We want to rent out humanoid reception robots on wheels, in a long dress, to office lobbies, hotels and trade fairs. The robot greets people, shakes hands, waves, points, shows information they can tap, and leads them to a room. We plan on 60 a year. Parts and making together should stay under €9,000 each, and I don't want much money tied up in tooling, because clients will ask for other looks.

It must be no taller than 1.8 m, pass upright through a 700 mm opening, turned either way, and weigh no more than 50 kg so that two of us can load it. It runs on 24 V for nine hours at an average of 40 W, then recharges by itself within ten hours; the charging station is a separate job. It needs to manage 0.6 m/s, take 1:12 ramps, and stop within 0.25 m on a level floor when someone hits the stop or the power fails. We must still be able to wheel it away by hand afterwards. A 30 N press on the display mustn't start to tip it. Indoor use only, on hard floors and short carpet.

Our software people count on 22 driven joints in head, arms and fingers, and every finger has to move by itself. Each hand carries 0.5 kg. With the hand held out 1 m above the floor, the fingertips should reach at least 250 mm past the base, or nobody can shake it. When somebody shakes it up and down too hard, the forearm should give way at 30 N or less, and nothing should break. Raised arms mustn't drop when the power goes. Our technician has hand tools only and should be able to change an arm in the client's lobby.

## Design

**What a lobby does to it**

1. **Working loads.** I take 48 kg, which leaves 2 kg in hand. A 1:12 ramp then pulls with 48 × 9.81 / 12 = 39 N. The payload sits 540 mm from the shoulder, which makes 0.5 × 9.81 × 0.54 = 2.6 N m. The arm itself, estimated at 1.8 kg, adds about 3.4 N m when level. So a shoulder must hold 6 N m.

**Staying upright, and on its driven wheels**

2. **Two driven wheels and four castors.** The wheels are 150 mm across on a 440 mm track. The castors stand as far forward and back as the hem allows. The hem is 604 mm wide and 580 mm deep, so it passes the opening either way round. Six feet of turned nylon hang from the chassis, 10 mm off the floor: two further back than the rear castors, and one ahead of and one behind each driven wheel. A 1:12 ramp takes up to 8.5 mm of that between the castors, and 95 / 12 = 8 mm behind them.

3. **The driven wheels are sprung.** Bolted rigidly between castors, they would hang 8.5 mm in the air at the foot of a 1:12 ramp. Springing the castors would cure that, but the body would rock at every tap on the display. So each motor hangs in a bent steel mount that slides on two posts, with 9 mm of bump and 15 mm of droop. Four springs of 22 N plus about 63 N of wheel units put 151 N on the tyres, a third of the weight. The castors keep the rest.

4. **Drive and brakes.** Each gear motor gives 4.6 N m at 100 rpm. That is 0.79 m/s, limited to 0.7. The ramp needs 39 × 0.075 / 2 = 1.5 N m a wheel. Spring-applied brakes of 0.1 N m act through 30:1, so they give 2 × 3 / 0.075 = 80 N at the tyres. That needs a friction of 80 / 151 = 0.53, which dry rubber has. A pull knob on the back opens both brakes by cable, so a dead robot can be wheeled away.

5. **Heavy things low, one steel spine.** Battery and computer sit on or just above a 6 mm steel plate, 70 mm off the floor, and the motors hang in its cut-outs. Two 40 × 40 × 2 tubes, bolted end to end at the waist, carry torso, arms and head. A 60 N shove at shoulder height bends the lower one with 60 × 1.16 = 70 N m, or 20 MPa on its 3,470 mm³ section.

**Arms that hold still but forgive a handshake**

6. **Small servos with worm stages.** Ready-made robot joints strong enough for the shoulders would eat much of the €9,000. A plain spur stage is cheap but lets a raised arm fall. A single-start worm with a 20-tooth wheel has a lead angle of 5 degrees and should lock itself at rest. Shoulders, elbows and neck pitch therefore use worms. Arm twists, wrists and neck yaw use spur pairs round hollow spindles, so the cables can pass.

7. **Need against rated torque:**
   - Shoulder pitch and roll: 6 N m against 1.2 × 20 × 0.42 = 10 N m. The peak is 20.6 N m.
   - Arm twist: 2.6 N m against 1.5 × 36/14 × 0.95 = 3.7 N m.
   - Elbow: 2.6 N m against 0.65 × 20 × 0.42 = 5.5 N m.
   - Wrist: 0.15 N m, with the payload 30 mm off its axis, against 0.23 N m.
   - Neck pitch: about 1 N m at 25 degrees against 4.2 N m. Neck yaw stays within 25 degrees of upright and sees little more than friction.
   - Fingers: 1.2 N each at 60 mm is 0.07 N m, against 0.11 N m at a joint.

8. **Bearings take the gear forces.** At 10 N m the shoulder wheel, 15 mm in pitch radius, pushes its worm with 670 N. Angular contact bearings keep that thrust off the servo. Two 6 mm dowels carry the pitch torque into the plastic yoke at 20,600 / 38 / (6 × 11.5) = 8 MPa at peak.

9. **A slip clutch at each end of the elbow's bar.** A self-locking worm would break before it gave way. A disc spring of 600 N presses a steel lever on a dry lining: 0.4 × 600 N × 11.2 mm = 2.7 N m. With the spring's own rub, I expect the pair to slip at about 6.5 N m. That is 20 N at the hand, 0.32 m away.

10. **Finger servos in the forearm.** Standing in the palm, a micro servo is 29.7 mm high with its spline, and the palm is 32 mm thick. That leaves a wall of 1 mm. So five servos lie in each forearm and pull steel tendons through the wrist. Springs open the fingers. Twelve joints in neck and arms plus ten digits make 22.

11. **The neck's pitch drive stays in the chest.** Its housing is 84 × 58 × 48 mm, and the neck post is 42 mm across. Two cranks and two struts carry the nod up beside the post.

**Power, stop and wiring**

12. **A 24 V, 20 Ah pack.** 15 Ah would give 360 Wh / 40 W = 9.0 h, which leaves nothing for ageing, or for the charge that the protection board holds back. 20 Ah still gives 480 × 0.8 / 40 = 9.6 h at 80% of its capacity. At 2.5 A it refills in about 8 h with the computers asleep, through two contacts under the tail.

13. **The stop cuts motion and leaves the computers on.** A relay drops wheel drivers and servo supply, and the brakes close. One 4 mm bus cable runs through each shoulder shaft's 6 mm bore and serves everything beyond it. Five 1.6 mm tendon liners share the wrist's 6 mm bore.

**Making sixty a year without big tools**

- Skirt, hips and torso: ABS sheet of about 4 mm, vacuum-formed over simple forms and painted. Injection tools this large can't pay back at 60 a year, and hand-laid fibreglass costs hours on every robot. Forming asks for draft, so hips and torso are split into front and back.
- Housings, limbs, hands and head: printed ABS. New looks then cost no tool. Bearing seats and dowel holes in the worm housings are machined afterwards, because gear centres need that.
- Frame: laser-cut plate and sawn tube in S235, bent or welded where needed, powder-coated.
- Worms, spindles and the larger pinions: C45. Worm wheels: phosphor bronze, throated for line contact. The wrist pinions are brass.
- Bought: servos, gear motors, castors, bearings, lidar, computer, touch screen, battery and converters.

**Order of assembly**

1. Fit castors, feet, posts, wheel units, column, battery, lidar and deck to the chassis.
2. Lower the finished skirt over the column and screw it from below. Add the waist band and hip shells.
3. Bolt on the upper frame, then the neck drive, collar and struts.
4. Build and wire each arm on the bench with its pitch drive. Mount it by four screws and its plugs.
5. Bond the signs to the torso shells, close the torso, then fit skull, face and hair.

For service, the hip halves come off by four screws, and a hand then reaches the fuses and the chassis board through the band below. The battery takes longer: the skirt must be unplugged, freed from the brake cables, unscrewed and slid up the column.

**Check against the brief**

- Height: met, 1.63 of 1.8 m. Opening: met, 604 × 580 of 700 mm.
- Mass: 48 kg by the model, with printed parts taken as solid and without the wiring. Wiring and twist brakes must share the 2 kg in hand; to be weighed.
- Nine hours at 24 V and 40 W: to be tested. 480 × 0.8 / 40 = 9.6 h at 80% of the pack's capacity.
- Recharge in ten hours: 8 h by charge, at 2.5 A, but over 14 h if computer, screen and lidar draw their 27 W meanwhile. They must sleep there; to be tested with the station.
- Speed: met, 0.7 m/s for 0.6.
- Ramp: to be tested. The crest takes 8.5 of the 9 mm of bump, and as much of the feet's 10 mm, so little is left for wear. If either strikes, the posts must grow and the feet shrink.
- Stopping: to be tested. 48 × 0.7² / 2 / 80 = 0.15 m on a dry floor once the brakes bite, which leaves them about 0.15 s to close.
- Wheeling it away: the release knob opens the brakes, but the push against the 30:1 gears must be measured. There is no handle, so one pushes on the body.
- Display press of 30 N: to be tested. I estimate 43 N before the front castors lift while the rear ones trail. After backing, those stand 46 mm further forward, and the tyres' 151 N take 24 N off the 55 N below: 31 N, which is no margin. They need less trail, or weight must move forward. Sideways, about 60 N at the shoulder push it over. Straight backward the castors alone would let it go at about 55 N, and the rear feet raise that to about 70 N. It is weakest obliquely backward, over a rear castor and the foot behind a driven wheel: the weight keeps a lever of about 0.15 m there, so 48 × 9.81 × 0.15 / 1.24 = 57 N push it over. A guest who leans on it heavily can still do that. A sign on chest and back asks people not to, but the hazard stays open: the feet must stand wider, or you must tell me what lean to allow for. The feet's clearance on ramps and the shove they withstand have to be tested.
- 22 joints, each finger by itself: met.
- Payload: met in curled fingers. A fingertip pinch holds only about a quarter of it.
- Reach at 1 m height: met. √(640² − 240²) − 292 = 301 mm for 250.
- Forearm gives way: 20 N expected; to be tested. The clutches yield only in the elbow's own direction, and a sideways pull on a straight arm lands on the locked shoulder. That nothing breaks isn't shown: its teeth, yoke and knuckle have to be worked out for such a pull.
- Arms on power loss: to be tested at shoulders and elbows. Their worms hold while friction exceeds tan 5° = 0.09, and greased bronze has little more; if they creep, they need brakes too. Missed at the arm twist. A bent forearm can swing down there. Each twist pinion needs a spring-applied brake of 1.5 N m: it must hold 2.6 × 14/36 = 1.0 N m, and the arm's weight is an estimate. The upper arm is full and has to grow round the brake, which may open only while the twist moves, or its coil eats into the 40 W.
- Arm change: to be tested. Both torso shells come off first.
- Cost: not costed; parts and hours must be priced before release. Small servos with worms, printed housings and formed shells serve it. The shells need five forms, also not costed.
- No joint is sealed, which suits indoor use only. Short carpet: to be tested, for drag on the castors and pile under the feet.

I haven't drawn the twist brakes yet, so the model below lacks them. I won't release it without them.

design.py (build123d, millimetres) builds the pieces and their assembly, and ends with product, the parts list, where each made piece names the folder of its shop programs. Its other words: bodies: what moves as one, the first standing still; joins: how the copies of a body hold; joints: a tree, each at 0 in the pose drawn; stops: copies that meet at the end of a range; loops: pins that close a linkage; couples: gears, screws, belts and cables; rolls: how it runs on the floor; springs: their two ends; cables: drawn only; order: each copy with the way it comes from, and how far; show: about six seconds of the product at work; along: threaded on before the wire is fixed; yearly: how many are made in a year; spec: the ratings, loads, sizes and flows of such a product; drives: what moves each axis; tools: tool points with their payload. Part 1 of 5:

FILE: design.py
"""Humanoid reception robot: 22 driven joints in head, arms and fingers, on a skirted base with two driven wheels. It faces -y; its left arm is at +x."""

import math
from collections import defaultdict, namedtuple
from functools import cache, partial

from build123d import *


HEIGHT = 1630
ADD, CUT, KEEP = Mode.ADD, Mode.SUBTRACT, Mode.INTERSECT
SIDES = LEFT, RIGHT = 1, -1
HALVES = FRONT, BACK = -1, 1
X, Y, Z = Vector(1, 0, 0), Vector(0, 1, 0), Vector(0, 0, 1)
FAR = 1000  # beyond any piece
FIT = 0.1  # room round what lies in a printed pocket
SOCKET_RELIEF = 0.15  # a cross screw draws a spindle to one side of its printed socket; the other side stands off by twice this
BOND = 0.15  # glue line on a shell
SEAM = 0.1  # a shell is trimmed so far short of its neighbour

# Ranges in degrees, from the pose as drawn; the roll ends inward where the arm meets the body
PITCH_RANGE, ROLL_RANGE, TWIST_RANGE, ELBOW_RANGE, WRIST_RANGE = (-40, 180), (-10, 90), (-45, 150), (-25, 110), (-120, 90)
NOD_RANGE, YAW_RANGE, FINGER_TRAVEL, THUMB_TRAVEL = (-25, 25), (-60, 60), 80, 62  # a digit's joints curl so far from straight

HEM_Z, SKIRT_TOP, HIP_BOTTOM, HIP_TOP, TORSO_BOTTOM, TORSO_TOP = 55, 413, 427, 872, 915, 1334
SKIRT_WALL, HIP_WALL, TORSO_WALL = 4, 3.7, 4
SHELL_DRAFT = 2.5
HEM_STEP = 15  # degrees between the hem's radii, from the front round to the back
HEM_RADII = [284, 298, 330, 346, 336, 312, 281, 248, 230, 234, 254, 278, 288]
SKIRT_NECK = (125, 112, 2.1)  # half width, half depth, fullness
FLARE = [(HEM_Z, 1), (100, 0.97), (135, 0.9), (175, 0.75), (215, 0.54), (260, 0.32), (330, 0.1), (SKIRT_TOP, 0)]  # z, share of the hem's overhang
# Rows: z, half width, depth in front, depth behind, fullness (2 is an ellipse)
HIP_ROWS = [(HIP_BOTTOM, 125, 112, 112, 2.2), (490, 125, 112, 112, 2.2), (555, 130, 116, 117, 2.2), (625, 146, 123, 127, 2.2), (690, 163, 129, 136, 2.2),
            (740, 167, 129, 138, 2.2), (810, 155, 118, 125, 2.3), (HIP_TOP, 128, 99, 99, 2.5)]
TORSO_ROWS = [(TORSO_BOTTOM, 127, 98, 98, 2.5), (950, 128, 99, 99, 2.5), (1020, 133, 103, 102, 2.6), (1090, 146, 110, 105, 2.8), (1150, 156, 115, 107, 3),
              (1200, 161, 115, 107, 3.1), (1270, 161, 105, 101, 3.1), (1300, 156, 90, 90, 2.9), (1316, 140, 73, 74, 2.6), (1326, 108, 55, 56, 2.3), (TORSO_TOP, 58, 30, 30, 2)]
CREASE_Z, CREASE_RISE, CREASE_DEPTH, CREASE_WIDTH, CREASE_FADE = 700, 125, 3, 18, 150  # the V of the belly panel
NECKLINE_Z, NECKLINE_R = 1317, 213
ARM_NOTCH = 24
HIP_TABS, HIP_SCREW_ANGLE, TAB_ANGLES, TAB_H, TAB_T, HIP_PLAY = {"lower": 462, "upper": 738}, 78, (72, 71), 26, 12, 1  # they join the hip shell's halves
TAB_DEPTH = HIP_WALL + BOND
BAND_PROUD, SPIGOT_H, SPIGOT_T, SPIGOT_PLAY = 1.5, 12, 3, 0.4
TRIM_W, TRIM_T, TRIM_LAND, TRIM_BOND = 9, 2, 0.8, 0.08
FRONT_TRIM = ((138, -280), 26, 4)  # where it meets the hem, how far it turns outward from there, and how far it leans in
REAR_TRIM_Y = 212
HATCH_OPENING, HATCH_Z, HATCH_CORNER, HATCH_LAP, HATCH_T, HATCH_GAP = (112, 96), 1010, 12, (16, 6), 2.4, 0.1  # service hatch in the back, over the upper board
HATCH_SCREWS = (56, 68)  # degrees and millimetres apart
HATCH_SEAT = HATCH_GAP + HATCH_T
SIGN_SIZE, SIGN_T, SIGN_Z = (140, 40), 1, {FRONT: 1080, BACK: 1206}  # below the screen, and above the stop button
SONAR_Z, SONAR_SIZE, SONAR_WINDOW, SONAR_PITCH, SONAR_PROUD = 374, (68, 44), (22, 28), 30, 12
SONAR_FLOOR, BAND_WEB, SCREEN_SCREW_SEAT = 6, 6, -29
SLOT_Z, SLOT_SIZE = 86, (200, 14)  # the lidar looks out through the front of the skirt
PROBE_ANGLES, PROBE_Z, PROBE_D = (150, 210), 313, 19  # rear ultrasonic probes
SWITCH_Z, SWITCH_D, CHARGE_Z, CHARGE_D = 373, 16, 333, 12  # on the back of the skirt
RELEASE_Z, RELEASE_D, RELEASE_DEEP = 285, 18, 40  # pull knob of the wheel brakes, on the back of the skirt
STOP_Z, STOP_HOLE = 1150, 22.5  # stop button on the back
PANEL_CROWNS = {"Main switch": (0.1, 0.4), "Charge socket": (0.25, 0.25), "Sonar probe": (0.45, 0.6), "Brake release": (0.3, 0.5), "Stop button": (0, 0.15)}  # outside, inside
SHELL_SCREW_ANGLE, SHELL_SCREW_Z, NAPE_Z = 54, 1065, 1290
VENT_ANGLES, VENT_LEVELS, VENT_D = (72, 76, 80), range(958, 1013, 9), 3.5
SCREEN_SIZE, SCREEN_PICTURE, SCREEN_Z, SCREEN_Y, SCREEN_LEAN, VESA = (262, 176, 20), (222, 134), 1210, -130, 5, 75

# Chassis
CHASSIS_Z, CHASSIS_T, CHASSIS_INSET = 70, 6, 14
CHASSIS_TOP = CHASSIS_Z + CHASSIS_T
TRACK, WHEEL_D, WHEEL_W, WHEEL_Y, AXLE_D, AXLE_SHOULDER = 440, 150, 36, -35, 12, 17
AXLE_Z = WHEEL_D / 2
MOTOR_FRAME, MOTOR_BOLTS, MOTOR_PILOT, GEARHEAD_L, MOTOR_L, BRAKE_D, BRAKE_L = 80, 66, 34, 46, 58, 56, 20
RELEASE_X, RELEASE_LEVER, RELEASE_STOP = 96, 44, 66  # where a release cable pulls; heights of the brake's lever and of the cable's stop above the axle
WHEEL_RATED, WHEEL_PEAK, WHEEL_SPEED = 4.6, 9, 600  # 0.191 N m and 3000 rpm through 30:1
MOUNT_X, MOUNT_T, MOUNT_TOP, MOUNT_W, MOUNT_BOTTOM = 194, 4, 126, 156, 32
POST_X, POST_SPAN, POST_D, POST_H, POST_FOOT, POST_SPIGOT = 168, 124, 12, 100, (20, 8), 5
POST_TAP, POST_DRILL = 14, 19
BUSH_D, BUSH_BORE, BUSH_COLLAR, BUSH_GRIP, WHEEL_DROOP, WHEEL_BUMP = 18, 12.1, (25, 2), 0.06, 15, 9  # the foot or the crest of a 1:12 ramp takes 8.5
SPRING_D, SPRING_WIRE, SPRING_COILS, SPRING_FREE = 24, 1.6, 10, 85  # 22 N each, and 13 at full droop: the tyres bear a third of the weight, and the rest keeps the castors down in a hard stop
SPRING_L = CHASSIS_TOP + POST_H - MOUNT_TOP - BUSH_COLLAR[1]
BUSH_L, BUSH_SEAT = POST_H - POST_FOOT[1] - WHEEL_DROOP - WHEEL_BUMP, MOUNT_TOP - CHASSIS_TOP - POST_FOOT[1] - WHEEL_DROOP
CASTORS = [(side * x, y) for x, y in ((150, -228), (80, 182)) for side in SIDES]  # as far forward and back as their plates go
CASTOR_D, CASTOR_W, CASTOR_PLATE, CASTOR_BOLTS, CASTOR_TRAIL = 50, 20, 60, 48, 23
TIPPING_FEET = [(side * x, y) for x, y in ((265, -131), (206, 61), (49, 246)) for side in SIDES]  # as far out as the chassis allows
TIPPING_FOOT = (20, 10, 6)  # diameter, height off the floor, and web under the screw; a 1:12 ramp takes 8.5 of the height
BATTERY_SIZE, BATTERY_Y, TRAY_T, TRAY_LIP, STRAP_W, STRAP_BOLT_X, PAD_T = (180, 100, 115), 106, 2, 20, 40, 108, 3
BATTERY_PLAY, BATTERY_PAD = 0.3, (160, STRAP_W, 4)  # the pad is squeezed to PAD_T
LIDAR_Y, LIDAR_D, LIDAR_H, LIDAR_BOLTS = -232, 76, 41, 48
LIDAR_PLATE, LIDAR_DROP, LIDAR_POSTS, LIDAR_NOTCH = (116, 76), 15, (100, 48), 84  # it stands in a notch of the chassis, with its beam level with the skirt's slot
DOCK_Y, DOCK_SIZE, CONTACT_SIZE, CONTACT_X = 250, (76, 20, 44), (26, 22, 1.5), 20
CONTACT_Z, CONTACT_SCREWS, DOCK_HOLES = -31, [(-7, 0), (7, 0)], [(31, DOCK_Y), (-31, DOCK_Y)]
BEACON_D, BEACON_L, BEACON_Z = 8, 12, -23  # infrared receiver between the contacts
CHASSIS_CABLE_HOLES = [(0, -165), (0, 222)]
SKIRT_BLOCKS = {"front": (48, 312, 32), "rear": (165, 250, 23)}  # on the left: angle from the front, radius of the screw, reach beyond it
GUARD_AT = (-140, 76)
DECK_SIZE, DECK_Y, DECK_RISE = (376, 116, 4), -172, 30
DECK_POSTS = [(84, -218), (-84, -218), (176, -128), (-176, -128)]
DRIVER_X = 125
COLUMN, COLUMN_WALL, FLANGE_T, WAIST_Z, SPINE_TOP = 40, 2, 6, 885, 1200
FOOT_SIZE, FOOT_BOLTS, WAIST_FLANGE, SPINE_FLANGE, SPINE_BOLTS, BAND_BOLTS = (116, 92), (92, 68), (150, 96), (104, 96), (66, 74), (128, 74)
RISER_X, RISER_D = 36, 22  # the harness rises through the waist beside the column, with its plugs on
PANEL_W, PANEL_Z, PLATE_T, PLATE_CORNER_R, UNIT_FLANGE = 112, (100, 404), 4, 6, 2
BACKBONE_EDGE = [(54, 962), (54, 1030), (95, 1038), (95, 1110), (142, 1176), (142, 1264), (90, 1264), (72, 1246), (23, 1246), (23, 1308)]  # its left half: x, z
BACKBONE_Y, BACKBONE_WINDOWS, BACKBONE_WINDOW = COLUMN / 2 + PLATE_T, [(62, 1130), (-62, 1130)], 50
LOGIC_CONVERTER_Z, CONVERTER_Z, RELAY_Z, RELAY_X, CHASSIS_BOARD_Z, UPPER_BOARD_Z = 127, 208, 288, 32, 358, 1010
BOARD_SIZE, BOARD_HOLES, BOARD_RISE = (100, 80, 1.6), (90, 70), 8
Unit = namedtuple("Unit", "size holes")  # a bought box on its mounting flange
COMPUTER = Unit((116, 96, 38), [(65, 36), (-65, 36), (65, -36), (-65, -36)])
DRIVER = Unit((56, 76, 26), [(0, 45), (0, -45)])
CONVERTER = Unit((74, 100, 39), [(44, 0), (-44, 0)])
LOGIC_CONVERTER = Unit((58, 40, 22), [(36, 0), (-36, 0)])
RELAY = Unit((28, 22, 28), [(0, 18), (0, -18)])
FUSE_BLOCK, FUSE_X, FUSE_Z = Unit((28, 38, 30), [(0, 25), (0, -25)]), 39, 358  # behind the power panel, on both sides of the column
BRACKET_X, BRACKET_BOLTS, SPEAKER_Y, SPEAKER_Z, SPEAKER_BOLTS = 108, [(86, 1052), (86, 1076)], -20, 985, 42
SCREEN_POST_BOLTS = [(54, 1200), (-54, 1200)]
COLLAR_BOLTS = [(13, 1300), (-13, 1300)]

# Servos and gearing
Servo = namedtuple("Servo", "length width height near boss spline spline_root teeth spline_h screw")
BUS_SERVO = Servo(40, 20, 34, 10, 13, 5.9, 5.3, 25, 4, 3)  # the standard servo's 25-tooth spline
WRIST_SERVO = Servo(23, 12, 23, 6, 9, 4.8, 4.2, 21, 3, 2)  # the micro servo's 21-tooth spline
SERVO_BOSS_H, SPLINE_PLAY, SPLINE_SOCKET, CHIP_ROOM = 1.5, 0.1, 4.2, 1.5
WORM_GRIP, SEAT_GRIP, SLIP_PLAY, LEAD_IN = 0.006, 0.01, 0.02, 0.6  # bearing seats are k5 on worms and pinions, and m5 on wheels and spindles
# Bore, outside, width, inner ring. The worms run in angular contact bearings, face to face
BEARINGS = {"683": (3, 7, 3, 4.3), "695": (5, 13, 4, 7.6), "6801": (12, 21, 5, 14.9), "6802": (15, 24, 5, 17.9), "6804": (20, 32, 7, 23.8),
            "795": (5, 13, 4, 7.6), "788": (8, 16, 5, 10.6), "71800": (10, 19, 5, 12.9)}
ANGULAR_BEARINGS = {"795": 2.4, "788": 3.6, "71800": 5.2}  # grams
Motor = namedtuple("Motor", "piece rated peak rpm")  # N m at the servo's output
SHOULDER_MOTOR, WRIST_MOTOR, FINGER_MOTOR = Motor("Bus servo", 1.2, 2.45, 100), Motor("Wrist servo", 0.15, 0.44, 100), Motor("Finger servo", 0.15, 0.44, 100)
# These servos' torque limits are set below their stall, to what teeth, bearings and printed cranks bear
ELBOW_MOTOR, TWIST_MOTOR, NECK_MOTOR = Motor("Elbow servo", 0.65, 0.78, 150), Motor("Twist servo", 1.5, 2.3, 45), Motor("Bus servo", 0.5, 0.6, 100)
CASE_HALF, HUB_HALF, LIP, THRUST_LEDGE, SENSOR_FLOOR = 24, 24.5, 3, 2.5, 2.5
# A slip clutch at each end of the elbow's bar: 600 N on a lining of friction 0.4. The two let go at 6.5 N m, which is 20 N at the hand
CLUTCH_D, CLUTCH_FLANGE, CLUTCH_BOSS, CLUTCH_PLAY, LINING_T = 30, 2, 12, 0.05, 1
DISC_SPRING, DISC_FITTED = (12.2, 25, 0.7), 0.95  # DIN 2093 C: bore, outside, thickness; it is 1.6 high when free
Stage = namedtuple("Stage", "name motor module worm_d centres thread seat near far shim face hub hub_end bearing hexagon plate_t")
SHOULDER_STAGE = Stage("Large", SHOULDER_MOTOR, 1.5, 17, 23.5, 10, 11, "71800", "71800", (14, 20), 12, 11, HUB_HALF, "6804", 12, 8)
ELBOW_STAGE = Stage("Small", ELBOW_MOTOR, 1, 12, 16, 7.5, 9, "788", "795", (8, 14), 9, 8.5, HUB_HALF - LINING_T - CLUTCH_FLANGE, "6802", 8, 3)
SHIM_T, SEAT_RELIEF = 0.5, 2  # each worm's DIN 988 shim is picked from 0.2 to 0.8, so that its bearings have no end play; the cutter of their seats runs out in the relief
CASE_DOWEL, LEVER_DOWEL, HUB_DOWEL = (3, 12), (4, 16), (6, 16)  # ISO 8734: diameter, length
DOWEL_GRIP, DOWEL_PLAY, DOWEL_ROOM = 0.03, 0.02, 1.5
WORM_RATIO, WORM_BACKLASH, PRESSURE_ANGLE = 20, 0.1, 20  # backlash in modules
HOB_OVERSIZE, FLANK_STOCK, WHEEL_RIM = 1.3, 0.12, 1.3  # a hob larger than the worm keeps the contact off the throat's edges; stock and rim in modules
SENSOR_SIZE, ELBOW_MAGNET = (6, 10, 2.5), (31, 36, 5)  # the elbow's magnet turns with the forearm, so that its angle stays known when the clutch has slipped
Spur = namedtuple("Spur", "name motor servo module pinion wheel shift face bearing steady shank bore upper gear_z lower servo_z tail cross")
TWIST_SPUR = Spur("Twist", TWIST_MOTOR, BUS_SERVO, 0.8, 14, 36, 0.25, 8, "6804", "695", 7, 12, -11, -24, -34, -44, 15, 10)
WRIST_SPUR = Spur("Wrist", WRIST_MOTOR, WRIST_SERVO, 0.6, 16, 26, 0.2, 5, "6801", "683", 3.6, 6, -8, -17, -27, -38, 14, 8.5)  # its servo turns less than once over the whole range
SPUR_BACKLASH, STEADY_GAP, TWIST_MAGNET_Z = 0.1, 0.5, -3.2
KEY, KEY_L, KEY_SEAT, KEYWAY = 4, 10, 2.5, 1.8  # parallel key DIN 6885, and its depths in shaft and hub
STOP_PLAY = 0.15  # a hard stop stands so far beyond the end of the range
HEX_PLAY = 0.12  # a broached hexagon takes drawn bar as it comes; the screws or the nut at the bar's ends clamp the play out
BAR_TAP, BAR_DRILL, BAR_MOUTH, SPINDLE_SCREW_SEAT = 11, 14, 6.4, 18
ROLL_PLATE, PLATE_CORNER, LEVER_W, LEVER_L, LEVER_DOWELS = 30, 4, 38, 47.5, [(14.5, -32), (6, -43)]
WORM_EFFICIENCY, SPUR_EFFICIENCY, TENDON_EFFICIENCY = 0.42, 0.95, 0.7

# Arms
SHOULDER_Z, ROLL_X, ARM_OFFSET, TWIST_DROP, UPPER_ARM, FOREARM, JOINT_GAP = 1240, 229, 11, 75, 135, 240, 0.5
ARM_X, ELBOW_Z = ROLL_X + ARM_OFFSET, SHOULDER_Z - TWIST_DROP - UPPER_ARM
PITCH_CASE_X, CASE_BACK, CASE_FRONT, CASE_TOP, CASE_BOTTOM = 118, 20, 38, 26, 58
CASE_SCREWS, CASE_BOLTS = [(-14, -37), (25, 21), (-14, 19)], [(16, -25), (-16, -25), (16, -50), (-16, -50)]
CASE_DOWELS, KNUCKLE_DOWELS, ELBOW_DOWELS = [(33, 21.5), (-13, -50)], [(24, 24), (40.5, -38)], [(13, -19.5), (-22.5, 19)]
YOKE_D, YOKE_BASE, YOKE_HALF, YOKE_HUB, YOKE_SLOT = 82, -66, HUB_HALF + SHOULDER_STAGE.plate_t, 24, 44.5
CAP_D, CAP_H, CAP_BOSS = 46, 5, 27
HUB_FLANGE, HUB_FLANGE_T, HUB_SEAT, HUB_BOLTS, HUB_NECK, PITCH_BORE, PITCH_THREAD = 50, 4, -55, 27, 20, 6, 11
HUB_DOWELS, HUB_DOWEL_DEPTH, HUB_DOWEL_BORE = [(0, 19), (0, -19)], 20, 6.1  # pressed into the hub; the yoke's holes have room for the scatter of their distance
HUB_ROOM = 0.4  # round the flange in the yoke's printed socket, so that the dowels alone locate it
ROLL_BAY = (20, 35, 15)  # the bay of the cable's loop: inner and outer radius, half width
PITCH_END, PITCH_RELIEF, PITCH_BAR_END = (10, 1, 8.6), 2, 5  # thread, pitch and relief of the pitch bar
# Rows: z, inner side, outer side, depth in front, depth behind, fullness
KNUCKLE_ROWS = [(JOINT_GAP - TWIST_DROP, -26, 48, 37, 37, 2), (-46, -26, 48, 36, 36, 2.1), (-27, -29, 47, 24, 24, 3.5), (-15, -36, 45, 24, 24, 4.5), (0, -39, 43, 24, 24, 5),
                (18, -35, 38, 24, 24, 4.5), (30, -27, 29, 23, 23, 3.6), (38, -16, 18, 18, 18, 2.8)]
KNUCKLE_SCREWS, KNUCKLE_SEAMS = [(-12, -65), (34, -65), (12, 28)], {-35: 0.5, -46: 1.2, -57: 1.2}  # z of each seam, and its depth
KNUCKLE_CREASE, KNUCKLE_SLOT, SEAM_W = 230, (33, -11, 17, 4), 1.2  # angle of the upright seam; the slot's x, z, length and width
KNUCKLE_LOBE, KNUCKLE_LOBE_W = [(-21, -43), (-33, -46), (-33, -58), (-28, JOINT_GAP - TWIST_DROP), (-23, JOINT_GAP - TWIST_DROP)], 30
YOKE_GUSSET, YOKE_GUSSET_W, YOKE_DIMPLES = [(YOKE_BASE, -36), (YOKE_BASE, -57), (-48, -41), (-48, -36)], 20, [(-34, 4), (-41, -5)]
TWIST_FLANGE, TWIST_FLANGE_T, TWIST_BOSS, TWIST_BOLT_R, TWIST_BOLTS = 66, 4, 32, 27, (60, 120, 240, 300)  # the heads of the first two screws are the twist's stops
UPPER_ARM_ROWS = [(30, -28, 28, 24, 24, 3.8), (38, -28, 28, 24, 24, 3.8), (58, -27.5, 27.5, 27, 34, 3.3), (88, -27, 27, 29, 35, 3), (108, -31, 30, 32, 35, 2.6), (UPPER_ARM - JOINT_GAP, -37, 36, 35, 35, 2.1)]
ARM_PANEL, ARM_PANEL_W = [(-25, 31), (-29.5, 33), (-29.5, 98), (-25, 98)], 26  # raised on the inner side
UPPER_ARM_SCREWS, UPPER_ARM_BOLTS, BOLT_SEAT = [(18, 80), (-18, 80)], [(side * 21.5, z) for z in (124, 104.5) for side in SIDES], 8  # a pair of bolts at each bearing
ELBOW_R, ELBOW_TILT, CHEEK_T, CHEEK_W, CHEEK_L, CHEEK_SEAT = 28, 8, 10, 42, 49, 8.2
ELBOW_BAY, ELBOW_GAP, ELBOW_LUG = 21, 3, (-98, -62)  # radius of the cable's bay; gap round the barrel; the hard stop's lug lies between these angles
CROOK, CROOK_T = [(1, -46), (-26, -62)], 3  # the forearm is scooped between its cheeks, so that a finger has 16 mm of room in the bent elbow
TONGUE = (24, 14, 57)  # half width, half depth, height
TONGUE_PEGS, PEG_D, PEG_H, PEG_SLOT = [(12, 44), (-14, 52)], 8, 3, 0.8  # the first peg sits in a round hole, the second in a slot that points at the first
ELBOW_SCREWS, CHEEK_SCREWS = [(-16, -13), (4, -21), (-22, 6.5)], [(-11, -38), (0, -44), (11, -38)]
CUFF_Z, COVER_WALL, COVER_BOSS, COVER_HORN = -159, 2.4, 9, -18.5  # the horn: where the walls beside the crook end
FOREARM_ROWS = [(CUFF_Z + JOINT_GAP, -23.5, 23.5, 24, 24, 2.7), (-110, -24.5, 24.5, 27, 27, 2.9), (-CHEEK_L - JOINT_GAP, -25, 25, 31, 31, 3.4)]
CUFF_ROWS = [(JOINT_GAP - FOREARM, -21.5, 21.5, 21.5, 21.5, 2.2), (-200, -22.5, 22.5, 22.5, 22.5, 2.5), (CUFF_Z, -23.5, 23.5, 24, 24, 2.7)]
CUFF_SCREWS, GREASE_Z = [(14, -166), (-14, -166), (14.5, -227), (-14.5, -227)], -216
CUFF_PANEL = (-20.8, 11, -200)  # sunk into the inner side: its floor, half width and lower end
WRIST_LUG, YAW_LUG = (9.5, 15, 5, 60), (15.5, 19, 3, 30)  # hard stops: inner and outer radius, height, angle
BED_T, BED_END, BED_FOOT, BED_RIB, COVER_SCREWS = 4, -172, (18, -10, 4), (3, 11), [(-8, -61), (-8, -143)]
FINGER_SERVOS = [(7.5, -63), (-7.5, -79.5), (7.5, -96), (-7.5, -112.5), (7.5, -129)]  # x, z of their outputs
MICRO_CASE, MICRO_EARS, MICRO_EAR_T, MICRO_HOLES, MICRO_UP, MICRO_DOWN, MICRO_NEAR, MICRO_BOSS = (22.8, 12.2), 32.3, 2.5, (-19.2, 8.6), 6.8, 15.9, 6.1, 4
PULLEY_D, PULLEY_GROOVE, PULLEY_T, PULLEY_RIM, PULLEY_SOCKET, ANCHOR_D, ANCHOR_X = 14.5, 12, 5, 1.5, 2.5, 1.4, 5.8
PULLEY_Z = MICRO_UP + MICRO_BOSS + WRIST_SERVO.spline_h - PULLEY_SOCKET
GUIDE_HALF, GUIDE_T, GUIDE_ENDS, GUIDE_SCREWS, GUIDE_SEAT, WELL_PLAY = 16.5, 5.5, (-49.5, -146), [(17, -53), (13.5, -155)], 14, 0.4
EYE_ANGLE, LINER_LANES = 25, [4.4, -2.4, 2.7, -0.7, 1]  # the liners lie side by side on the guide, at these x
FINGER_BOARD, FINGER_BOARD_AT = (20, 40, 7), (-24, -86)
CABLE_Y, FOREARM_CABLE_X, GREASE_SEAT = 19, -1.2, 21.5

# Hands. Rows: z, palm side, back, thumb edge, little finger edge, fullness
PALM_ROWS = [(-90, -4, 15, 39, 39, 4.5), (-70, -11, 17, 39, 38, 3.4), (-45, -15, 17, 35, 33, 2.8), (-24, -15, 16, 23, 21, 2.3), (-12, -14, 14, 15, 15, 2), (-JOINT_GAP, -14, 14, 14, 14, 2)]
WRIST_RING = (36, 8)  # diameter, and how far it reaches below the cuff
PALM_LID, PALM_LID_X, PALM_LID_SCREWS = (50, 44, -60), 12.5, [(0, -44), (0, -77)]
FINGER_W, FINGER_TONGUE, FINGER_SLOT, FINGER_ROLL, FINGER_CLEAR, FINGER_PIN, TENDON_X, TENDON_HOLE = 16, 8, 8.6, 5, 8.4, 2, 5.3, 2.2
FINGER_BACK, FINGER_HUB, FINGER_WEB, TENDON = 5.3, 4.6, 3.6, 0.5  # inner face of a joint's back wall; the spring's hub, and the tongue beside it
RETURN_WIRE, RETURN_COIL, RETURN_TURNS, RETURN_PITCH, RETURN_REACH, RETURN_PRELOAD = 0.6, 6, 5, 0.65, 7, 40  # 10 N mm on a straight joint, twice a finger's weight
KNUCKLE_X, KNUCKLE_Z, FINGER_PITCH, KNUCKLE_PIN_L, PIN_KNURL = 6, -100, 19, 73, 4
PHALANX = {"Long phalanx": 40, "Phalanx": 36, "Short phalanx": 26}
FINGERTIP, PIN_GRIP, PIN_PLAY = 24, 0.03, 0.2
TENDON_END, PALM_SCREW_SEAT = 14, 11
FINGERS = {"index": "Phalanx", "middle": "Long phalanx", "ring": "Phalanx", "little": "Short phalanx"}
FINGER_CURL, THUMB_AT, THUMB_ANGLE = 12, (-31, -25, -54), 62
LEFT_WRIST_TEETH = 2

# Neck and head
COLLAR_SIZE, COLLAR_Z, COLLAR_TILT, POST_BALL, POST_FLATS, POST_BORE = (80, 75), 1337, 8, 42, 32, 12
NECK_Z, YAW_Z = 1390, 1430
CRANK_Z, CRANK, CRANK_HUB = 1268, 28, 40
STRUT_D, STRUT_EYE, STRUT_FOOT, STRUT_HEAD, PIVOT_D, PIVOT_L = 17, 9.6, 51, 40, 5, 10
MICROPHONES, MICROPHONE_D, MICROPHONE_H = [(23, -46), (-23, -46), (12, 56), (-12, 56)], 6, 2.7
COLLAR_DIMPLES = [(23, -18), (-23, -18)]
HEAD_Y, HAIR_DEPTH, HAIR_WALL, HAIR_BEVEL, FACE_OPENING, FRINGE_Z = -8, 1.07, 2.4, 28, 117, 1512
HAIR_SIDE, HAIR_R, HAIR_BAND = [(80, 1385), (89, 1400), (97, 1432)], 101, (1472, 1520)
VISOR_Z, VISOR_W, VISOR_T = 1518, 184, 3
VISOR_EDGE = [(0, 1468), (5, 1467), (11, 1462), (19, 1456), (40, 1455), (70, 1463), (VISOR_W / 2, 1476)]  # lower edge, from the nose outward
FACE_AXES, FACE_CENTRE, FACE_TILT, FACE_BACK, FACE_TOP = (57, 60, 88), (0, -50, 1468), 12, -38, 1508
NOSE_ROWS = [(1438, 7, 6), (1443, 14, 17), (1452, 10, 15), (1464, 7, 10), (1476, 4, 5)]  # z, half width, reach
NOSE_Y = -106
SKULL, SKULL_TAIL, SKULL_SCREW_X, SKULL_SCREW_Z = (24, 27, 33, 82), 70, 14, 1478  # half width, front, back, height
SKULL_SCREWS = [(19.5, 1488), (-19.5, 1488), (19.5, 1444), (-19.5, 1444)]
HAIR_SEAT, FACE_SEAT = SKULL_TAIL + 6, -SKULL[1] - 6

# Plugs on the two boards: x, y of their middles
CHASSIS_PLUGS = {"supply": (-28, -31), "relay": (28, -31), "computer": (0, -31), "left driver": (41, -14), "right driver": (-41, -14), "left probe": (41, 12), "right probe": (-41, 12),
                 "riser": (-26, 31), "sonar": (0, 31), "stop": (26, 31), "battery": (14, -31), "dock": (-14, -31), "charge": (-13, 31), "release": (13, 31)}
UPPER_PLUGS = {"supply": (-28, -31), "riser": (26, -31), "left speaker": (-42, -12), "right speaker": (42, -12), "left pitch": (-42, 10), "right pitch": (42, 10),
               "left arm": (-31, 31), "right arm": (31, 31), "neck": (10, 31), "microphones": (-7, 31), "screen": (0, -31)}

# Screws: head diameter and height; for thread-forming screws also the clearance and pilot holes
CAP_HEADS = {2: (3.8, 2), 3: (5.5, 3), 4: (7, 4), 5: (8.5, 5), 6: (10, 6), 8: (13, 8)}
BUTTON_HEADS = {3: (5.7, 1.65), 4: (7.6, 2.2), 5: (9.5, 2.75), 6: (10.5, 3.3), 8: (14, 4.4)}
SUNK_HEADS = {4: (8.96, 2.48), 5: (11.2, 3.1)}
PAN_HEADS = {2: (3.8, 1.66), 2.9: (5.5, 2.4), 3.5: (6.6, 2.9), 4.2: (8, 3.5)}
CLEAR = {2: 2.4, 2.9: 3.4, 3: 3.4, 3.5: 4, 4: 4.5, 4.2: 4.8, 5: 5.5, 6: 6.6, 8: 9}
PILOT = {2: 1.6, 2.9: 2.3, 3.5: 2.8, 4.2: 3.3}
INSERTS = {3: (4, 4), 4: (5, 8)}  # knurled brass inserts: diameter, length
PITCH = {2: 0.4, 3: 0.5, 4: 0.7, 5: 0.8, 6: 1, 8: 1.25}
NOTCH_WALL = 1.4  # a screw's pocket is opened to the side where its wall would be thinner
SHELL_SCREW_SEAT = 6  # how far behind the parting the screws of two half housings bear


# ---------------------------------------------------------------- Features that many pieces share

def sin(degrees):
    return math.sin(math.radians(degrees))


def cos(degrees):
    return math.cos(math.radians(degrees))


def steps(first, last, count):
    return [first + (last - first) * k / count for k in range(count + 1)]


def corners(size):
    return [(i * size[0] / 2, j * size[1] / 2) for i in (1, -1) for j in (1, -1)]


def frame(origin, z=Z, x=None):
    return Location(Plane(Vector(origin), x_dir=x, z_dir=z))


def both(half):
    return -half, half


def block(x, y, z, mode=ADD):
    """A box between two values on each axis."""
    with Locations(tuple(sum(span) / 2 for span in (x, y, z))):
        Box(*(abs(span[1] - span[0]) for span in (x, y, z)), mode=mode)


def rod(d, start, end, mode=ADD):
    run = Vector(end) - Vector(start)
    with Locations(frame(start, run)):
        Cylinder(d / 2, run.length, align=(Align.CENTER, Align.CENTER, Align.MIN), mode=mode)


def disc(d, z0, z1, mode=ADD):
    rod(d, (0, 0, z0), (0, 0, z1), mode)


def holes(d, spots, z0=-FAR, z1=FAR):
    with Locations(*[(*spot, 0) for spot in spots]):
        disc(d, z0, z1, CUT)


def cross_rods(d, spots, y0, y1, mode=CUT):
    """Holes or bosses along y, at (x, z)."""
    with Locations(*[(x, 0, z) for x, z in spots]):
        rod(d, (0, y0, 0), (0, y1, 0), mode)


def turned(profile, mode=ADD):
    """Revolves (diameter, z) corners about z."""
    with BuildSketch(Plane.XZ) as section:
        Polygon(*[(d / 2, z) for d, z in profile], align=None)
    revolve(section.sketch, Axis.Z, mode=mode)


def prism(points, y0, y1, mode=ADD, radius=0):
    """Extrudes (x, z) corners along y."""
    with BuildSketch(Plane.XZ.offset(-y0)) as section:
        Polygon(*points, align=None)
        if radius:
            fillet(section.vertices(), radius)
    extrude(section.sketch, y1 - y0, dir=Y, mode=mode)


def slab(size, z0, z1, radius, mode=ADD, at=(0, 0)):
    with BuildSketch(Plane.XY.offset(z0)) as section:
        with Locations(at):
            RectangleRounded(*size[:2], radius)
    extrude(section.sketch, z1 - z0, dir=Z, mode=mode)


def hexagon(flats, z0, z1, mode=ADD):
    with BuildSketch(Plane.XY.offset(z0)) as section:
        RegularPolygon(flats / 2, 6, major_radius=False)
    extrude(section.sketch, z1 - z0, dir=Z, mode=mode)


def sector(inner, outer, start, end, z0, z1):
    """Part of a ring about z, between two angles from +x."""
    with BuildPart() as ring:
        with BuildSketch(Plane.XZ.rotated((0, 0, start))) as section:
            with Locations(((inner + outer) / 2, (z0 + z1) / 2)):
                Rectangle(outer - inner, abs(z1 - z0))
        revolve(section.sketch, Axis.Z, end - start)
    return ring.part


def fan(radius, start, end):
    """Corners of a wedge about the origin, between two angles from +x."""
    return [(0, 0), *[(radius * cos(angle), radius * sin(angle)) for angle in steps(start, end, 4)]]


def stop_lug(lug, face):
    """Hangs from a face at the front, and reaches over the joint's gap."""
    inner, outer, high, angle = lug
    add(sector(inner, outer, -90 - angle / 2, -90 + angle / 2, face - JOINT_GAP - high, face))


def stop_groove(lug, span, face, rim=0.4):
    """Sunk into the face below a lug, which swings in it through that span."""
    inner, outer, high, angle = lug
    past = angle / 2 + math.degrees(STOP_PLAY / outer)
    add(sector(inner - 0.4, outer + rim, -90 + span[0] - past, -90 + span[1] + past, face - high - 0.4, face + 1), mode=CUT)


def spline_outline(servo, play):
    """Pointed teeth; one lies on +x."""
    return [tuple(round((across + play) / 2 * along(180 * k / servo.teeth), 3) for along in (cos, sin)) for k, across in enumerate([servo.spline, servo.spline_root] * servo.teeth)]


def splined(servo, z0, z1, mode=ADD):
    with BuildSketch(Plane.XY.offset(z0)) as section:
        Polygon(*spline_outline(servo, SPLINE_PLAY if mode == CUT else 0), align=None)
    extrude(section.sketch, z1 - z0, dir=Z, mode=mode)


def socket(d, mouth, floor):
    """The room of a blind bore along z, with a lead-in."""
    inward = math.copysign(LEAD_IN, floor - mouth)
    with BuildPart() as room:
        turned([(0, mouth - inward), (d + 4 * LEAD_IN, mouth - inward), (d, mouth + inward), (d, floor), (0, floor)])
    return room.part


def notch_seats(rows, spots, pocket=PAN_HEADS[2.9][0] + 0.9):
    """Opens the mouths of screw pockets where they come out through the curve of a limb's back."""
    for x, z in spots:
        inner, outer, _, back, fullness = eased(rows, z)
        aside = x - (inner + outer) / 2
        start = back * (1 - ((abs(aside) + pocket / 2 + NOTCH_WALL) / ((outer - inner) / 2)) ** fullness) ** (1 / fullness)
        with BuildSketch(Plane.XZ.offset(-start)) as notch:
            with Locations((x + math.copysign(pocket, aside), z)):
                SlotCenterToCenter(2 * pocket, pocket + 0.4)
        extrude(notch.sketch, FAR, dir=Y, mode=CUT)


def screw_seats(half, spots, depth=12, seat=SHELL_SCREW_SEAT):
    """Two half housings are drawn together from behind by 2.9 thread-forming screws."""
    if half == FRONT:
        cross_rods(PILOT[2.9], spots, 1, -depth)
    else:
        cross_rods(CLEAR[2.9], spots, -1, seat)
        cross_rods(PAN_HEADS[2.9][0] + 0.9, spots, seat, FAR)


def dowel_bore(half):
    """The dowels of two half housings are pressed into the front one."""
    return round(CASE_DOWEL[0] + (-DOWEL_GRIP if half == FRONT else DOWEL_PLAY), 2)


def dowel_seats(half, spots):
    cross_rods(dowel_bore(half), spots, 0, half * (CASE_DOWEL[1] / 2 + DOWEL_ROOM))


def handed(part, side):
    return part if side == LEFT else mirror(part, Plane.YZ)


# ---------------------------------------------------------------- Sculpted skins

def eased(rows, at):
    """The other columns of rows at that value of the first, on curves that never overshoot."""
    k = max(i for i in range(len(rows) - 1) if i == 0 or rows[i][0] <= at)

    def rate(i, c):
        return (rows[i + 1][c] - rows[i][c]) / (rows[i + 1][0] - rows[i][0])

    def slope(i, c):
        before, after = rate(max(i - 1, 0), c), rate(min(i, len(rows) - 2), c)
        return 2 * before * after / (before + after) if before * after > 0 else 0

    h = rows[k + 1][0] - rows[k][0]
    t = (at - rows[k][0]) / h
    if not 0 <= t <= 1:
        return [rows[k][c] + t * h * rate(k, c) for c in range(1, len(rows[0]))]
    return [(1 + 2 * t) * (1 - t) ** 2 * rows[k][c] + t * (1 - t) ** 2 * h * slope(k, c) + t * t * (3 - 2 * t) * rows[k + 1][c] + t * t * (t - 1) * h * slope(k + 1, c)
            for c in range(1, len(rows[0]))]


def oval(angle, fullness):
    """A point of the unit superellipse: across, and toward the front or back."""
    r = (abs(sin(angle)) ** fullness + abs(cos(angle)) ** fullness) ** (-1 / fullness)
    return r * sin(angle), r * cos(angle)


def skirt_skin(angle, z):
    wide, deep, fullness = SKIRT_NECK
    neck = (abs(sin(angle) / wide) ** fullness + abs(cos(angle) / deep) ** fullness) ** (-1 / fullness)
    hem, = eased([(k * HEM_STEP, r) for k, r in enumerate(HEM_RADII)], abs((angle + 180) % 360 - 180))
    r = neck + (hem - neck) * eased(FLARE, z)[0]
    return Vector(r * sin(angle), -r * cos(angle), z)


def drafted_skin(rows, half, angle, z):
    wide, front, back, fullness = eased(rows, z)
    u, v = oval(angle, fullness)
    deep = v * (front if half == FRONT else back)
    return Vector(u * (wide - deep * sin(SHELL_DRAFT)), half * deep, z)


def torso_skin(half):
    return partial(drafted_skin, TORSO_ROWS, half)


def hip_skin(half):
    def skin(angle, z):
        p = drafted_skin(HIP_ROWS, half, angle, z)
        under = CREASE_Z + CREASE_RISE * (1 - cos(angle)) / (1 + 0.35 * cos(angle)) - z
        sunk, = eased([(-FAR, 0), (0, 0), (CREASE_WIDTH, CREASE_DEPTH), (CREASE_FADE, 0), (FAR, 0)], under)
        return p - Vector(p.X, p.Y).normalized() * sunk
    return skin


def normal(skin, angle, z, turn=0.5):
    n = (skin(angle + turn, z) - skin(angle - turn, z)).cross(skin(angle, z + 0.5) - skin(angle, z - 0.5)).normalized()
    p = skin(angle, z)
    return n if n.dot(Vector(p.X, p.Y)) > 0 else -n


def inside(skin, angle, z, depth):
    """The point at the same height that lies so deep under the skin."""
    n = normal(skin, angle, z, HEM_STEP if skin is skirt_skin else 0.5)
    return skin(angle, z) - Vector(n.X, n.Y) * (depth / (n.X ** 2 + n.Y ** 2))


def spot(skin, angle, z):
    """A place on the skin, its z pointing out and its x level."""
    n = normal(skin, angle, z, HEM_STEP if skin is skirt_skin else 0.5)
    return frame(skin(angle, z), n, Z.cross(n))


def spline(points, tangents=None):
    return Edge.make_spline(points, tangents, parameters=list(range(len(points))), scale=False)


def skirt_ring(z, depth):
    points = [inside(skirt_skin, angle, z, depth) for angle in range(0, 360, HEM_STEP)]
    count = len(points) // 2
    front, back = points[1] - points[-1], points[count + 1] - points[count - 1]
    return Wire([spline(points[:count + 1], [front / 2, back / 2]), spline(points[count:] + points[:1], [back / 2, front / 2])])


@cache
def skirt_body(depth, run_on=0, count=18):
    """All that lies so deep within the skirt; run_on adds sections beyond each end."""
    beyond = run_on * (SKIRT_TOP - HEM_Z) / count
    return Solid.make_loft([skirt_ring(z, depth) for z in steps(HEM_Z - beyond, SKIRT_TOP + beyond, count + 2 * run_on)])


def beneath(skin, angle, z, depth):
    """As inside, where the skin bends over within a wall's thickness."""
    above = z
    for _ in range(4):
        above = z + depth * normal(skin, angle, above).Z
    return skin(angle, above) - normal(skin, angle, above) * depth


def half_arc(skin, z, depth, count=24):
    points = [beneath(skin, angle, z, depth) if depth else skin(angle, z) for angle in steps(-90, 90, count)]
    return spline([Vector(p.X, p.Y if 0 < k < count else 0, z) for k, p in enumerate(points)])


def half_shell(skin, levels, outer, inner=None, count=24):
    """The layer between two depths under a half skin; without the second, all that lies within."""
    sections = []
    for z in levels:
        out = half_arc(skin, z, outer, count)
        if inner is None:
            sections.append(Wire([out, Edge.make_line(out @ 1, out @ 0)]))
        else:
            within = half_arc(skin, z, inner, count)
            sections.append(Wire([out, Edge.make_line(out @ 1, within @ 1), within, Edge.make_line(within @ 0, out @ 0)]))
    return Solid.make_loft(sections)


def shell_outline(skins, z, depth):
    front, back = (half_arc(skins(half), z, depth) for half in HALVES)
    return Face(Wire([front, back]))


def limb(rows, half=0, wall=0, past=0, count=12):
    """A limb lofted along z through rows, or its front or back half; with wall, the room inside it."""
    sections = []
    for z in steps(rows[0][0], rows[-1][0], count):
        inner, outer, front, back, fullness = eased(rows, z)
        middle, wide = (inner + outer) / 2, (outer - inner) / 2 - wall
        level = z + past * (2 * (z - rows[0][0]) / (rows[-1][0] - rows[0][0]) - 1)
        arcs = []
        for way in [half] if half else HALVES:
            deep = (front if way == FRONT else back) - wall
            points = [Vector(middle + wide * u, way * deep * v if abs(v) > 1e-9 else 0, level) for u, v in (oval(a, fullness) for a in steps(-90, 90, 12))]
            rise = Y * (way * deep * math.radians(15))
            arcs.append(spline(points, [rise, -rise]))
        sections.append(Wire(arcs + ([Edge.make_line(arcs[0] @ 1, arcs[0] @ 0)] if half else [])))
    return Solid.make_loft(sections)


def stretched(shape, by, to=(0, 0, 0)):
    """Scales a body of revolution along each axis, and sets its origin to a point."""
    return shape.transform_geometry(Matrix([[by[0], 0, 0, to[0]], [0, by[1], 0, to[1]], [0, 0, by[2], to[2]], [0, 0, 0, 1]]))


# ---------------------------------------------------------------- Standard parts

@cache
def make_screw(standard, d, length):
    head, high = {"ISO4762": CAP_HEADS, "ISO7380": BUTTON_HEADS, "ISO10642": SUNK_HEADS, "TAPPING": PAN_HEADS}[standard][d]
    tip = [(0, -length), (0.2 * d, -length), (d, 0.8 * d - length)] if standard == "TAPPING" else [(0, -length), (0.8 * d, -length), (d, 0.1 * d - length)]
    crown = {"ISO4762": [(d, 0), (head, 0), (head, 0.9 * high), (0.9 * head, high), (0, high)],
             "ISO7380": [(d, 0), (head, 0), (head, 0.15 * high), (0.85 * head, 0.6 * high), (0.55 * head, high), (0, high)],
             "TAPPING": [(d, 0), (head, 0), (head, 0.55 * high), (0.67 * head, high), (0, high)],
             "ISO10642": [(d, -high), (head, 0), (0, 0)]}[standard]
    top = crown[-1][1]
    with BuildPart() as screw:
        turned(tip + crown)
        if standard == "TAPPING":
            with PolarLocations(0, 2, angular_range=180):
                block(both(0.25 * head), both(0.06 * head), (0.4 * high, top), CUT)
        else:
            hexagon((0.8 if standard == "ISO4762" else 0.6) * d, top - 0.55 * high, top, CUT)
    return screw.part


@cache
def make_ring(bore, outside, width):
    """Washers, shims, ring magnets and coil springs."""
    with BuildPart() as ring:
        disc(outside, 0, width)
        disc(bore, 0, width, CUT)
    return ring.part


def raceway(number, gap):
    """Where a bearing's rings part: (diameter, z). An angular contact bearing takes thrust on its inner ring at z = 0, and gives it off by its outer ring's far face."""
    _, _, width, shoulder = BEARINGS[number]
    across = shoulder + gap
    if number in ANGULAR_BEARINGS:
        return [(across, 0), (across, width / 2 - 0.5), (across - 1, width / 2 + 0.5), (across - 1, width)]
    return [(across, 0), (across, width)]


def make_inner_ring(number):
    bore, _, width, _ = BEARINGS[number]
    with BuildPart() as ring:
        turned([(bore, width), (bore, 0), *raceway(number, 0)])
    return ring.part


def make_outer_ring(number):
    _, outside, width, _ = BEARINGS[number]
    with BuildPart() as ring:
        turned([(outside, width), (outside, 0), *raceway(number, 0.2)])
    return ring.part


@cache
def make_cable_bush(hole, plate):
    with BuildPart() as bush:
        turned([(hole - 3, 1.5), (hole + 3, 1.5), (hole + 3, 0), (hole + 0.04, 0), (hole + 0.04, 0.8 - plate), (hole - 1, 0.1 - plate), (hole - 3, 0.1 - plate)])
    return bush.part


@cache
def make_insert(d):
    outside, length = INSERTS[d]
    with BuildPart() as insert:
        disc(outside, -length, 0)
        disc(d, -length, 0, CUT)
    return insert.part


@cache
def make_lock_nut():
    with BuildPart() as nut:  # ISO 7040 M8, with its nylon ring
        hexagon(13, 0, 6.8)
        turned([(0, 6.8), (12.2, 6.8), (10.4, 9.2), (0, 9.2)])
        disc(8, 0, 9.2, CUT)
    return nut.part


@cache
def make_nut(d, flats, high):
    with BuildPart() as nut:
        hexagon(flats, 0, high)
        disc(d, 0, high, CUT)
    return nut.part

@cache
def make_standoff(d, flats, high, stud):
    with BuildPart() as standoff:
        hexagon(flats, 0, high)
        disc(d, -stud, 0)
        disc(d, high - min(high - 1.5, 2.5 * d), high, CUT)
    return standoff.part


@cache
def make_pivot_screw():
    with BuildPart() as screw:  # shoulder screw 5 x 10, M4; its shoulder seats on z = 0
        turned([(0, -7), (3.4, -7), (4, -6.7), (4, 0), (PIVOT_D - 0.02, 0), (PIVOT_D - 0.02, PIVOT_L), (9, PIVOT_L), (9, PIVOT_L + 4), (0, PIVOT_L + 4)])
        hexagon(2.5, PIVOT_L + 1.5, PIVOT_L + 4, CUT)
    return screw.part


@cache
def make_key():
    """Stands on z = 0, its length along x."""
    with BuildPart() as key:
        with BuildSketch():
            SlotOverall(KEY_L, KEY)
        extrude(amount=KEY)
        chamfer(key.edges().filter_by(Axis.Z, reverse=True), 0.2)
    return key.part


@cache
def make_pin(length):
    """A finger's pivot. Grooves or a knurl at one end bite into a printed ear; they are drawn plain"""
    with BuildPart() as pin:
        disc(FINGER_PIN, 0, length)
        chamfer(pin.edges().filter_by(GeomType.CIRCLE), 0.2)
    return pin.part


@cache
def make_dowel(d, length):
    with BuildPart() as dowel:
        disc(d, 0, length)
        chamfer(dowel.edges().filter_by(GeomType.CIRCLE), d / 10)
    return dowel.part


@cache
def make_disc_spring():
    """As fitted; its outer rim stands on z = 0."""
    bore, outside, thick = DISC_SPRING
    with BuildPart() as spring:
        turned([(outside, 0), (outside, thick), (bore, DISC_FITTED), (bore, DISC_FITTED - thick)])
    return spring.part


@cache
def make_servo(wrist=False):
    """The output stands on the origin and points to +z; the long end of the case is at -x."""
    servo = WRIST_SERVO if wrist else BUS_SERVO
    with BuildPart() as case:
        slab((servo.length, servo.width), -servo.height, 0, 1, at=(servo.near - servo.length / 2, 0))
        disc(servo.boss, 0, SERVO_BOSS_H)
        disc(servo.spline + 0.1, -3, SERVO_BOSS_H, CUT)
        for way in (1, -1):  # a keyed bus socket in each side
            with Locations(servo_socket(servo, way)):
                Box(8, 4, 4, mode=CUT)
    return case.part


def servo_socket(servo, way):
    return Vector(servo.near - servo.length + 8, way * servo.width / 2, 8 - servo.height)


@cache
def make_servo_output(wrist=False):
    servo = WRIST_SERVO if wrist else BUS_SERVO
    with BuildPart() as output:
        disc(servo.spline, -2.95, SERVO_BOSS_H)
        splined(servo, SERVO_BOSS_H, SERVO_BOSS_H + servo.spline_h)
        disc(servo.screw, -2, SERVO_BOSS_H + servo.spline_h, CUT)
    return output.part


@cache
def make_finger_servo():
    """Micro servo; the underside of its ears lies on z = 0."""
    middle = (MICRO_NEAR - MICRO_CASE[0] / 2, 0)
    with BuildPart() as case:
        slab(MICRO_CASE, -MICRO_DOWN, MICRO_UP, 0.6, at=middle)
        slab((MICRO_EARS, MICRO_CASE[1]), 0, MICRO_EAR_T, 1, at=middle)
        holes(2, [(x, 0) for x in MICRO_HOLES])
        disc(11.6, MICRO_UP, MICRO_UP + MICRO_BOSS)
        rod(5.6, (-6.6, 0, MICRO_UP), (-6.6, 0, MICRO_UP + MICRO_BOSS))
        disc(WRIST_SERVO.spline + 0.1, MICRO_UP + 1, MICRO_UP + MICRO_BOSS, CUT)
    return case.part


@cache
def make_finger_servo_output():
    top = MICRO_UP + MICRO_BOSS + WRIST_SERVO.spline_h
    with BuildPart() as output:
        disc(WRIST_SERVO.spline, MICRO_UP + 1.05, MICRO_UP + MICRO_BOSS)
        splined(WRIST_SERVO, MICRO_UP + MICRO_BOSS, top)
        disc(2, top - 4, top, CUT)
    return output.part


@cache
def make_box(size):
    with BuildPart() as box:
        block(both(size[0] / 2), both(size[1] / 2), (0, size[2]))
    return box.part


# ---------------------------------------------------------------- Worm stages: wheel on y, worm along z at +x, servo at +z

def half_tooth(module, teeth, shift, backlash, r):
    """Half the angle that an involute tooth fills at that radius."""
    pitch, pressure = module * teeth / 2, math.radians(PRESSURE_ANGLE)
    involute = [math.tan(a) - a for a in (pressure, math.acos(min(pitch * math.cos(pressure) / r, 1)))]
    thick = module * (math.pi / 2 + 2 * shift * math.tan(pressure)) - backlash
    return math.degrees(thick / pitch / 2 + involute[0] - involute[1])


def gear_outline(module, teeth, shift, backlash, z):
    """Involute teeth; one points to +x."""
    pitch = module * teeth / 2
    base, tip, root = pitch * cos(PRESSURE_ANGLE), pitch + module * (1 + shift), pitch - module * (1.25 - shift)
    edges, start = [], max(base, root)
    for k in range(teeth):
        def at(r, way, tooth=k):
            angle = 360 * tooth / teeth + way * half_tooth(module, teeth, shift, backlash, r)
            return Vector(r * cos(angle), r * sin(angle), z)
        for way in (-1, 1):
            edges.append(Edge.make_three_point_arc(at(start, way), at((start + tip) / 2, way), at(tip, way)))
            if start > root:
                edges.append(Edge.make_line(at(root, way), at(start, way)))
        edges += [Edge.make_line(at(tip, -1), at(tip, 1)), Edge.make_line(at(root, 1), at(root, -1, k + 1))]
    return Wire(edges)


def lead_angle(stage):
    return math.degrees(math.atan(stage.module / stage.worm_d))


def servo_height(stage):
    return stage.seat + BEARINGS[stage.near][2] + LIP


def worm_profile(stage):
    """The worm as turned, from its far end to the servo: (diameter, z)."""
    (far, _, far_w, far_ring), (near, _, _, near_ring) = BEARINGS[stage.far], BEARINGS[stage.near]
    outside, root = stage.worm_d + 2 * stage.module, stage.worm_d - 2.5 * stage.module
    far_collar, near_collar = (min(ring - 0.3, root - 0.3) for ring in (far_ring, near_ring))
    tip, end, crest = -stage.seat - far_w, servo_height(stage) - SERVO_BOSS_H - 0.3, stage.thread - 2 * stage.module  # the thread's ends are bevelled
    return [(far - 0.6, tip), (far + WORM_GRIP, tip + 0.3), (far + WORM_GRIP, -stage.seat), (far_collar, -stage.seat), (far_collar, -stage.thread), (outside, -crest),
            (outside, crest), (near_collar, stage.thread), (near_collar, stage.seat), (near + WORM_GRIP, stage.seat), (near + WORM_GRIP, end - 0.3), (near - 0.6, end)]


@cache
def make_worm(stage):
    profile = worm_profile(stage)
    lead, tip, root = math.pi * stage.module, stage.worm_d / 2 + stage.module + 0.2, stage.worm_d / 2 - 1.25 * stage.module
    wide = [lead / 4 + (r - stage.worm_d / 2) * math.tan(math.radians(PRESSURE_ANGLE)) for r in (root, tip)]
    with BuildSketch(Plane.XZ) as section:
        Polygon((-root, -wide[0]), (-root, wide[0]), (-tip, wide[1]), (-tip, -wide[1]), align=None)
    groove = sweep(section.sketch, Helix(lead, lead, stage.worm_d / 2).rotate(Axis.Z, 180), is_frenet=True)
    turns, end = math.ceil(stage.thread / lead + 0.5), profile[-1][1]
    with BuildPart() as worm:
        turned([(0, profile[0][1]), *profile, (0, end)])
        for k in range(-turns, turns):  # single start, right hand
            add(Pos(0, 0, k * lead) * groove, mode=CUT)
        pilot, floor = BUS_SERVO.spline_root + SPLINE_PLAY, end - SPLINE_SOCKET - CHIP_ROOM
        turned([(0, end), (pilot, end), (pilot, floor), (0, floor - 0.3 * pilot)], CUT)
        splined(BUS_SERVO, end - SPLINE_SOCKET, end, CUT)
    return worm.part


def wheel_profile(stage):
    """Half of the worm wheel's blank, from the end of a hub to its teeth."""
    bore, _, _, ring = BEARINGS[stage.bearing]
    collar = min(ring - 0.3, stage.module * (WORM_RATIO - 3))
    return [(bore - 1, stage.hub_end), (bore + SEAT_GRIP, stage.hub_end - 0.5), (bore + SEAT_GRIP, stage.hub), (collar, stage.hub), (collar, stage.face / 2), (stage.module * (WORM_RATIO + 2 * WHEEL_RIM), stage.face / 2)]


def throat_radius(stage):
    return stage.worm_d / 2 - stage.module


def flank_stock(stage, z):
    """The teeth are roughed right across, and the worm hob is then sunk into them: it leaves so much on a flank at that distance from the middle."""
    hob = HOB_OVERSIZE * stage.worm_d / 2
    return min((hob - math.sqrt(hob ** 2 - z ** 2)) * sin(PRESSURE_ANGLE), FLANK_STOCK * stage.module)


def throat_half(stage, share=1):
    """How far from the middle the worm hob leaves that share of the stock."""
    hob, rise = HOB_OVERSIZE * stage.worm_d / 2, share * FLANK_STOCK * stage.module / sin(PRESSURE_ANGLE)
    return math.sqrt(hob ** 2 - (hob - rise) ** 2)


def wheel_backlash(stage, z):
    return WORM_BACKLASH * stage.module - 2 * flank_stock(stage, z) / cos(PRESSURE_ANGLE)


def tooth_gap(stage, z):
    """A section of the gap that follows the tooth on +x."""
    pitch = stage.module * WORM_RATIO / 2
    middle = 180 / WORM_RATIO + math.degrees(z * math.tan(math.radians(lead_angle(stage))) / pitch)
    radii = steps(pitch - 1.25 * stage.module, pitch + (WHEEL_RIM + 0.2) * stage.module, 9)
    flanks = [spline([Vector(r, 0, z).rotate(Axis.Z, middle + way * (180 / WORM_RATIO - half_tooth(stage.module, WORM_RATIO, 0, wheel_backlash(stage, z), r))) for r in radii]) for way in (-1, 1)]
    return Wire([*flanks, *[Edge.make_line(flanks[0] @ end, flanks[1] @ end) for end in (0, 1)]])


@cache
def make_worm_wheel(stage):
    """Throated: rim and flanks wrap round the worm, and touch it along a line."""
    half, throat, reach = wheel_profile(stage), throat_half(stage), stage.face / 2 + 0.1
    with BuildPart() as gap:
        for levels in ((-reach, -throat), steps(-throat, throat, 4), (throat, reach)):
            add(Solid.make_loft([tooth_gap(stage, z) for z in levels]))
    with BuildPart() as wheel:
        with BuildSketch(Plane.XZ):
            Polygon((0, stage.hub_end), (0, -stage.hub_end), *[(d / 2, -z) for d, z in half], *[(d / 2, z) for d, z in half[::-1]], align=None)
            with Locations((stage.centres, 0)):
                Circle(throat_radius(stage), mode=CUT)
        revolve(axis=Axis.Z)
        with PolarLocations(0, WORM_RATIO):
            add(gap.part, mode=CUT)
        hexagon(stage.hexagon + HEX_PLAY, *both(stage.hub_end), CUT)
    return wheel.part


def sensor_floor(stage):
    return stage.hub + BEARINGS[stage.bearing][2] + SENSOR_FLOOR


def magnet_size(stage):
    bore = BEARINGS[stage.bearing][0]
    return bore + 0.1, bore + 5, SENSOR_SIZE[2]


def sensor_x(stage):
    """It stands beside the magnet's rim; at the elbow, under its face."""
    return -sum(ELBOW_MAGNET[:2]) / 4 if stage is ELBOW_STAGE else -(magnet_size(stage)[1] + SENSOR_SIZE[0]) / 2 - 1


@cache
def stage_room(stage):
    """What a worm stage takes out of its two half housings."""
    _, outside, width, _ = BEARINGS[stage.bearing]
    (_, far, far_w, _), (_, near, near_w, _) = BEARINGS[stage.far], BEARINGS[stage.near]
    top, floor, servo = servo_height(stage), sensor_floor(stage), BUS_SERVO
    far_ledge, near_ledge = -stage.seat - far_w - SHIM_T, stage.seat + near_w
    with BuildPart() as room:
        cross_rods(max(wheel_profile(stage)[-1][0], outside + 1.2) + 1.2, [(0, 0)], *both(stage.hub - 0.5), ADD)
        for way in HALVES:
            add(frame((0, 0, 0), way * Y) * socket(outside, stage.hub - 0.5, stage.hub + width))
        cross_rods(outside - 3, [(0, 0)], *both(CASE_HALF + 5), ADD)
        block((0, stage.centres), both(min(stage.worm_d / 2 + stage.module + 0.75, stage.hub - 0.5) - 0.1), both(stage.seat))
        block((0, stage.centres), both(5.5), (0, stage.seat + 2.5))
        with Locations((stage.centres, 0, 0)):
            disc(stage.worm_d + 2 * stage.module + 1.5, *both(stage.seat))
            disc(far, far_ledge, 0)
            disc(stage.shim[1] + 2 * FIT, far_ledge, far_ledge + SEAT_RELIEF)
            disc(far - 2 * THRUST_LEDGE, far_ledge - 0.5, 0)
            disc(near, 0, near_ledge)
            disc(near + 0.6, near_ledge - SEAT_RELIEF, near_ledge)
            disc(near + 0.6, stage.thread, stage.seat)
            disc(near - 2 * THRUST_LEDGE, 0, top)
            disc(servo.boss + 0.6, top - SERVO_BOSS_H - FIT, top)
            block((servo.near - servo.length - FIT, servo.near + FIT), both(servo.width / 2 + FIT), (top - FIT, top + servo.height + FIT))
            with Locations((servo_socket(servo, 1).X + 4, 0, top - servo_socket(servo, 1).Z)):
                Box(19, servo.width + 12, 8)  # room for the plugs
        for way in HALVES:
            block((sensor_x(stage) - SENSOR_SIZE[0] / 2 - 4, 0), (way * floor, way * (CASE_HALF + 5)), both(SENSOR_SIZE[1] / 2 + 0.3))
    return room.part


def bar_chamfer(flats, end):
    """The lead-in over a hexagon bar's corners: (diameter, z)."""
    tip, clear = flats - 0.6, 1.2 * flats
    return [(tip, end), (clear, end - math.copysign((clear - tip) / 2 * math.tan(math.radians(30)), end))]
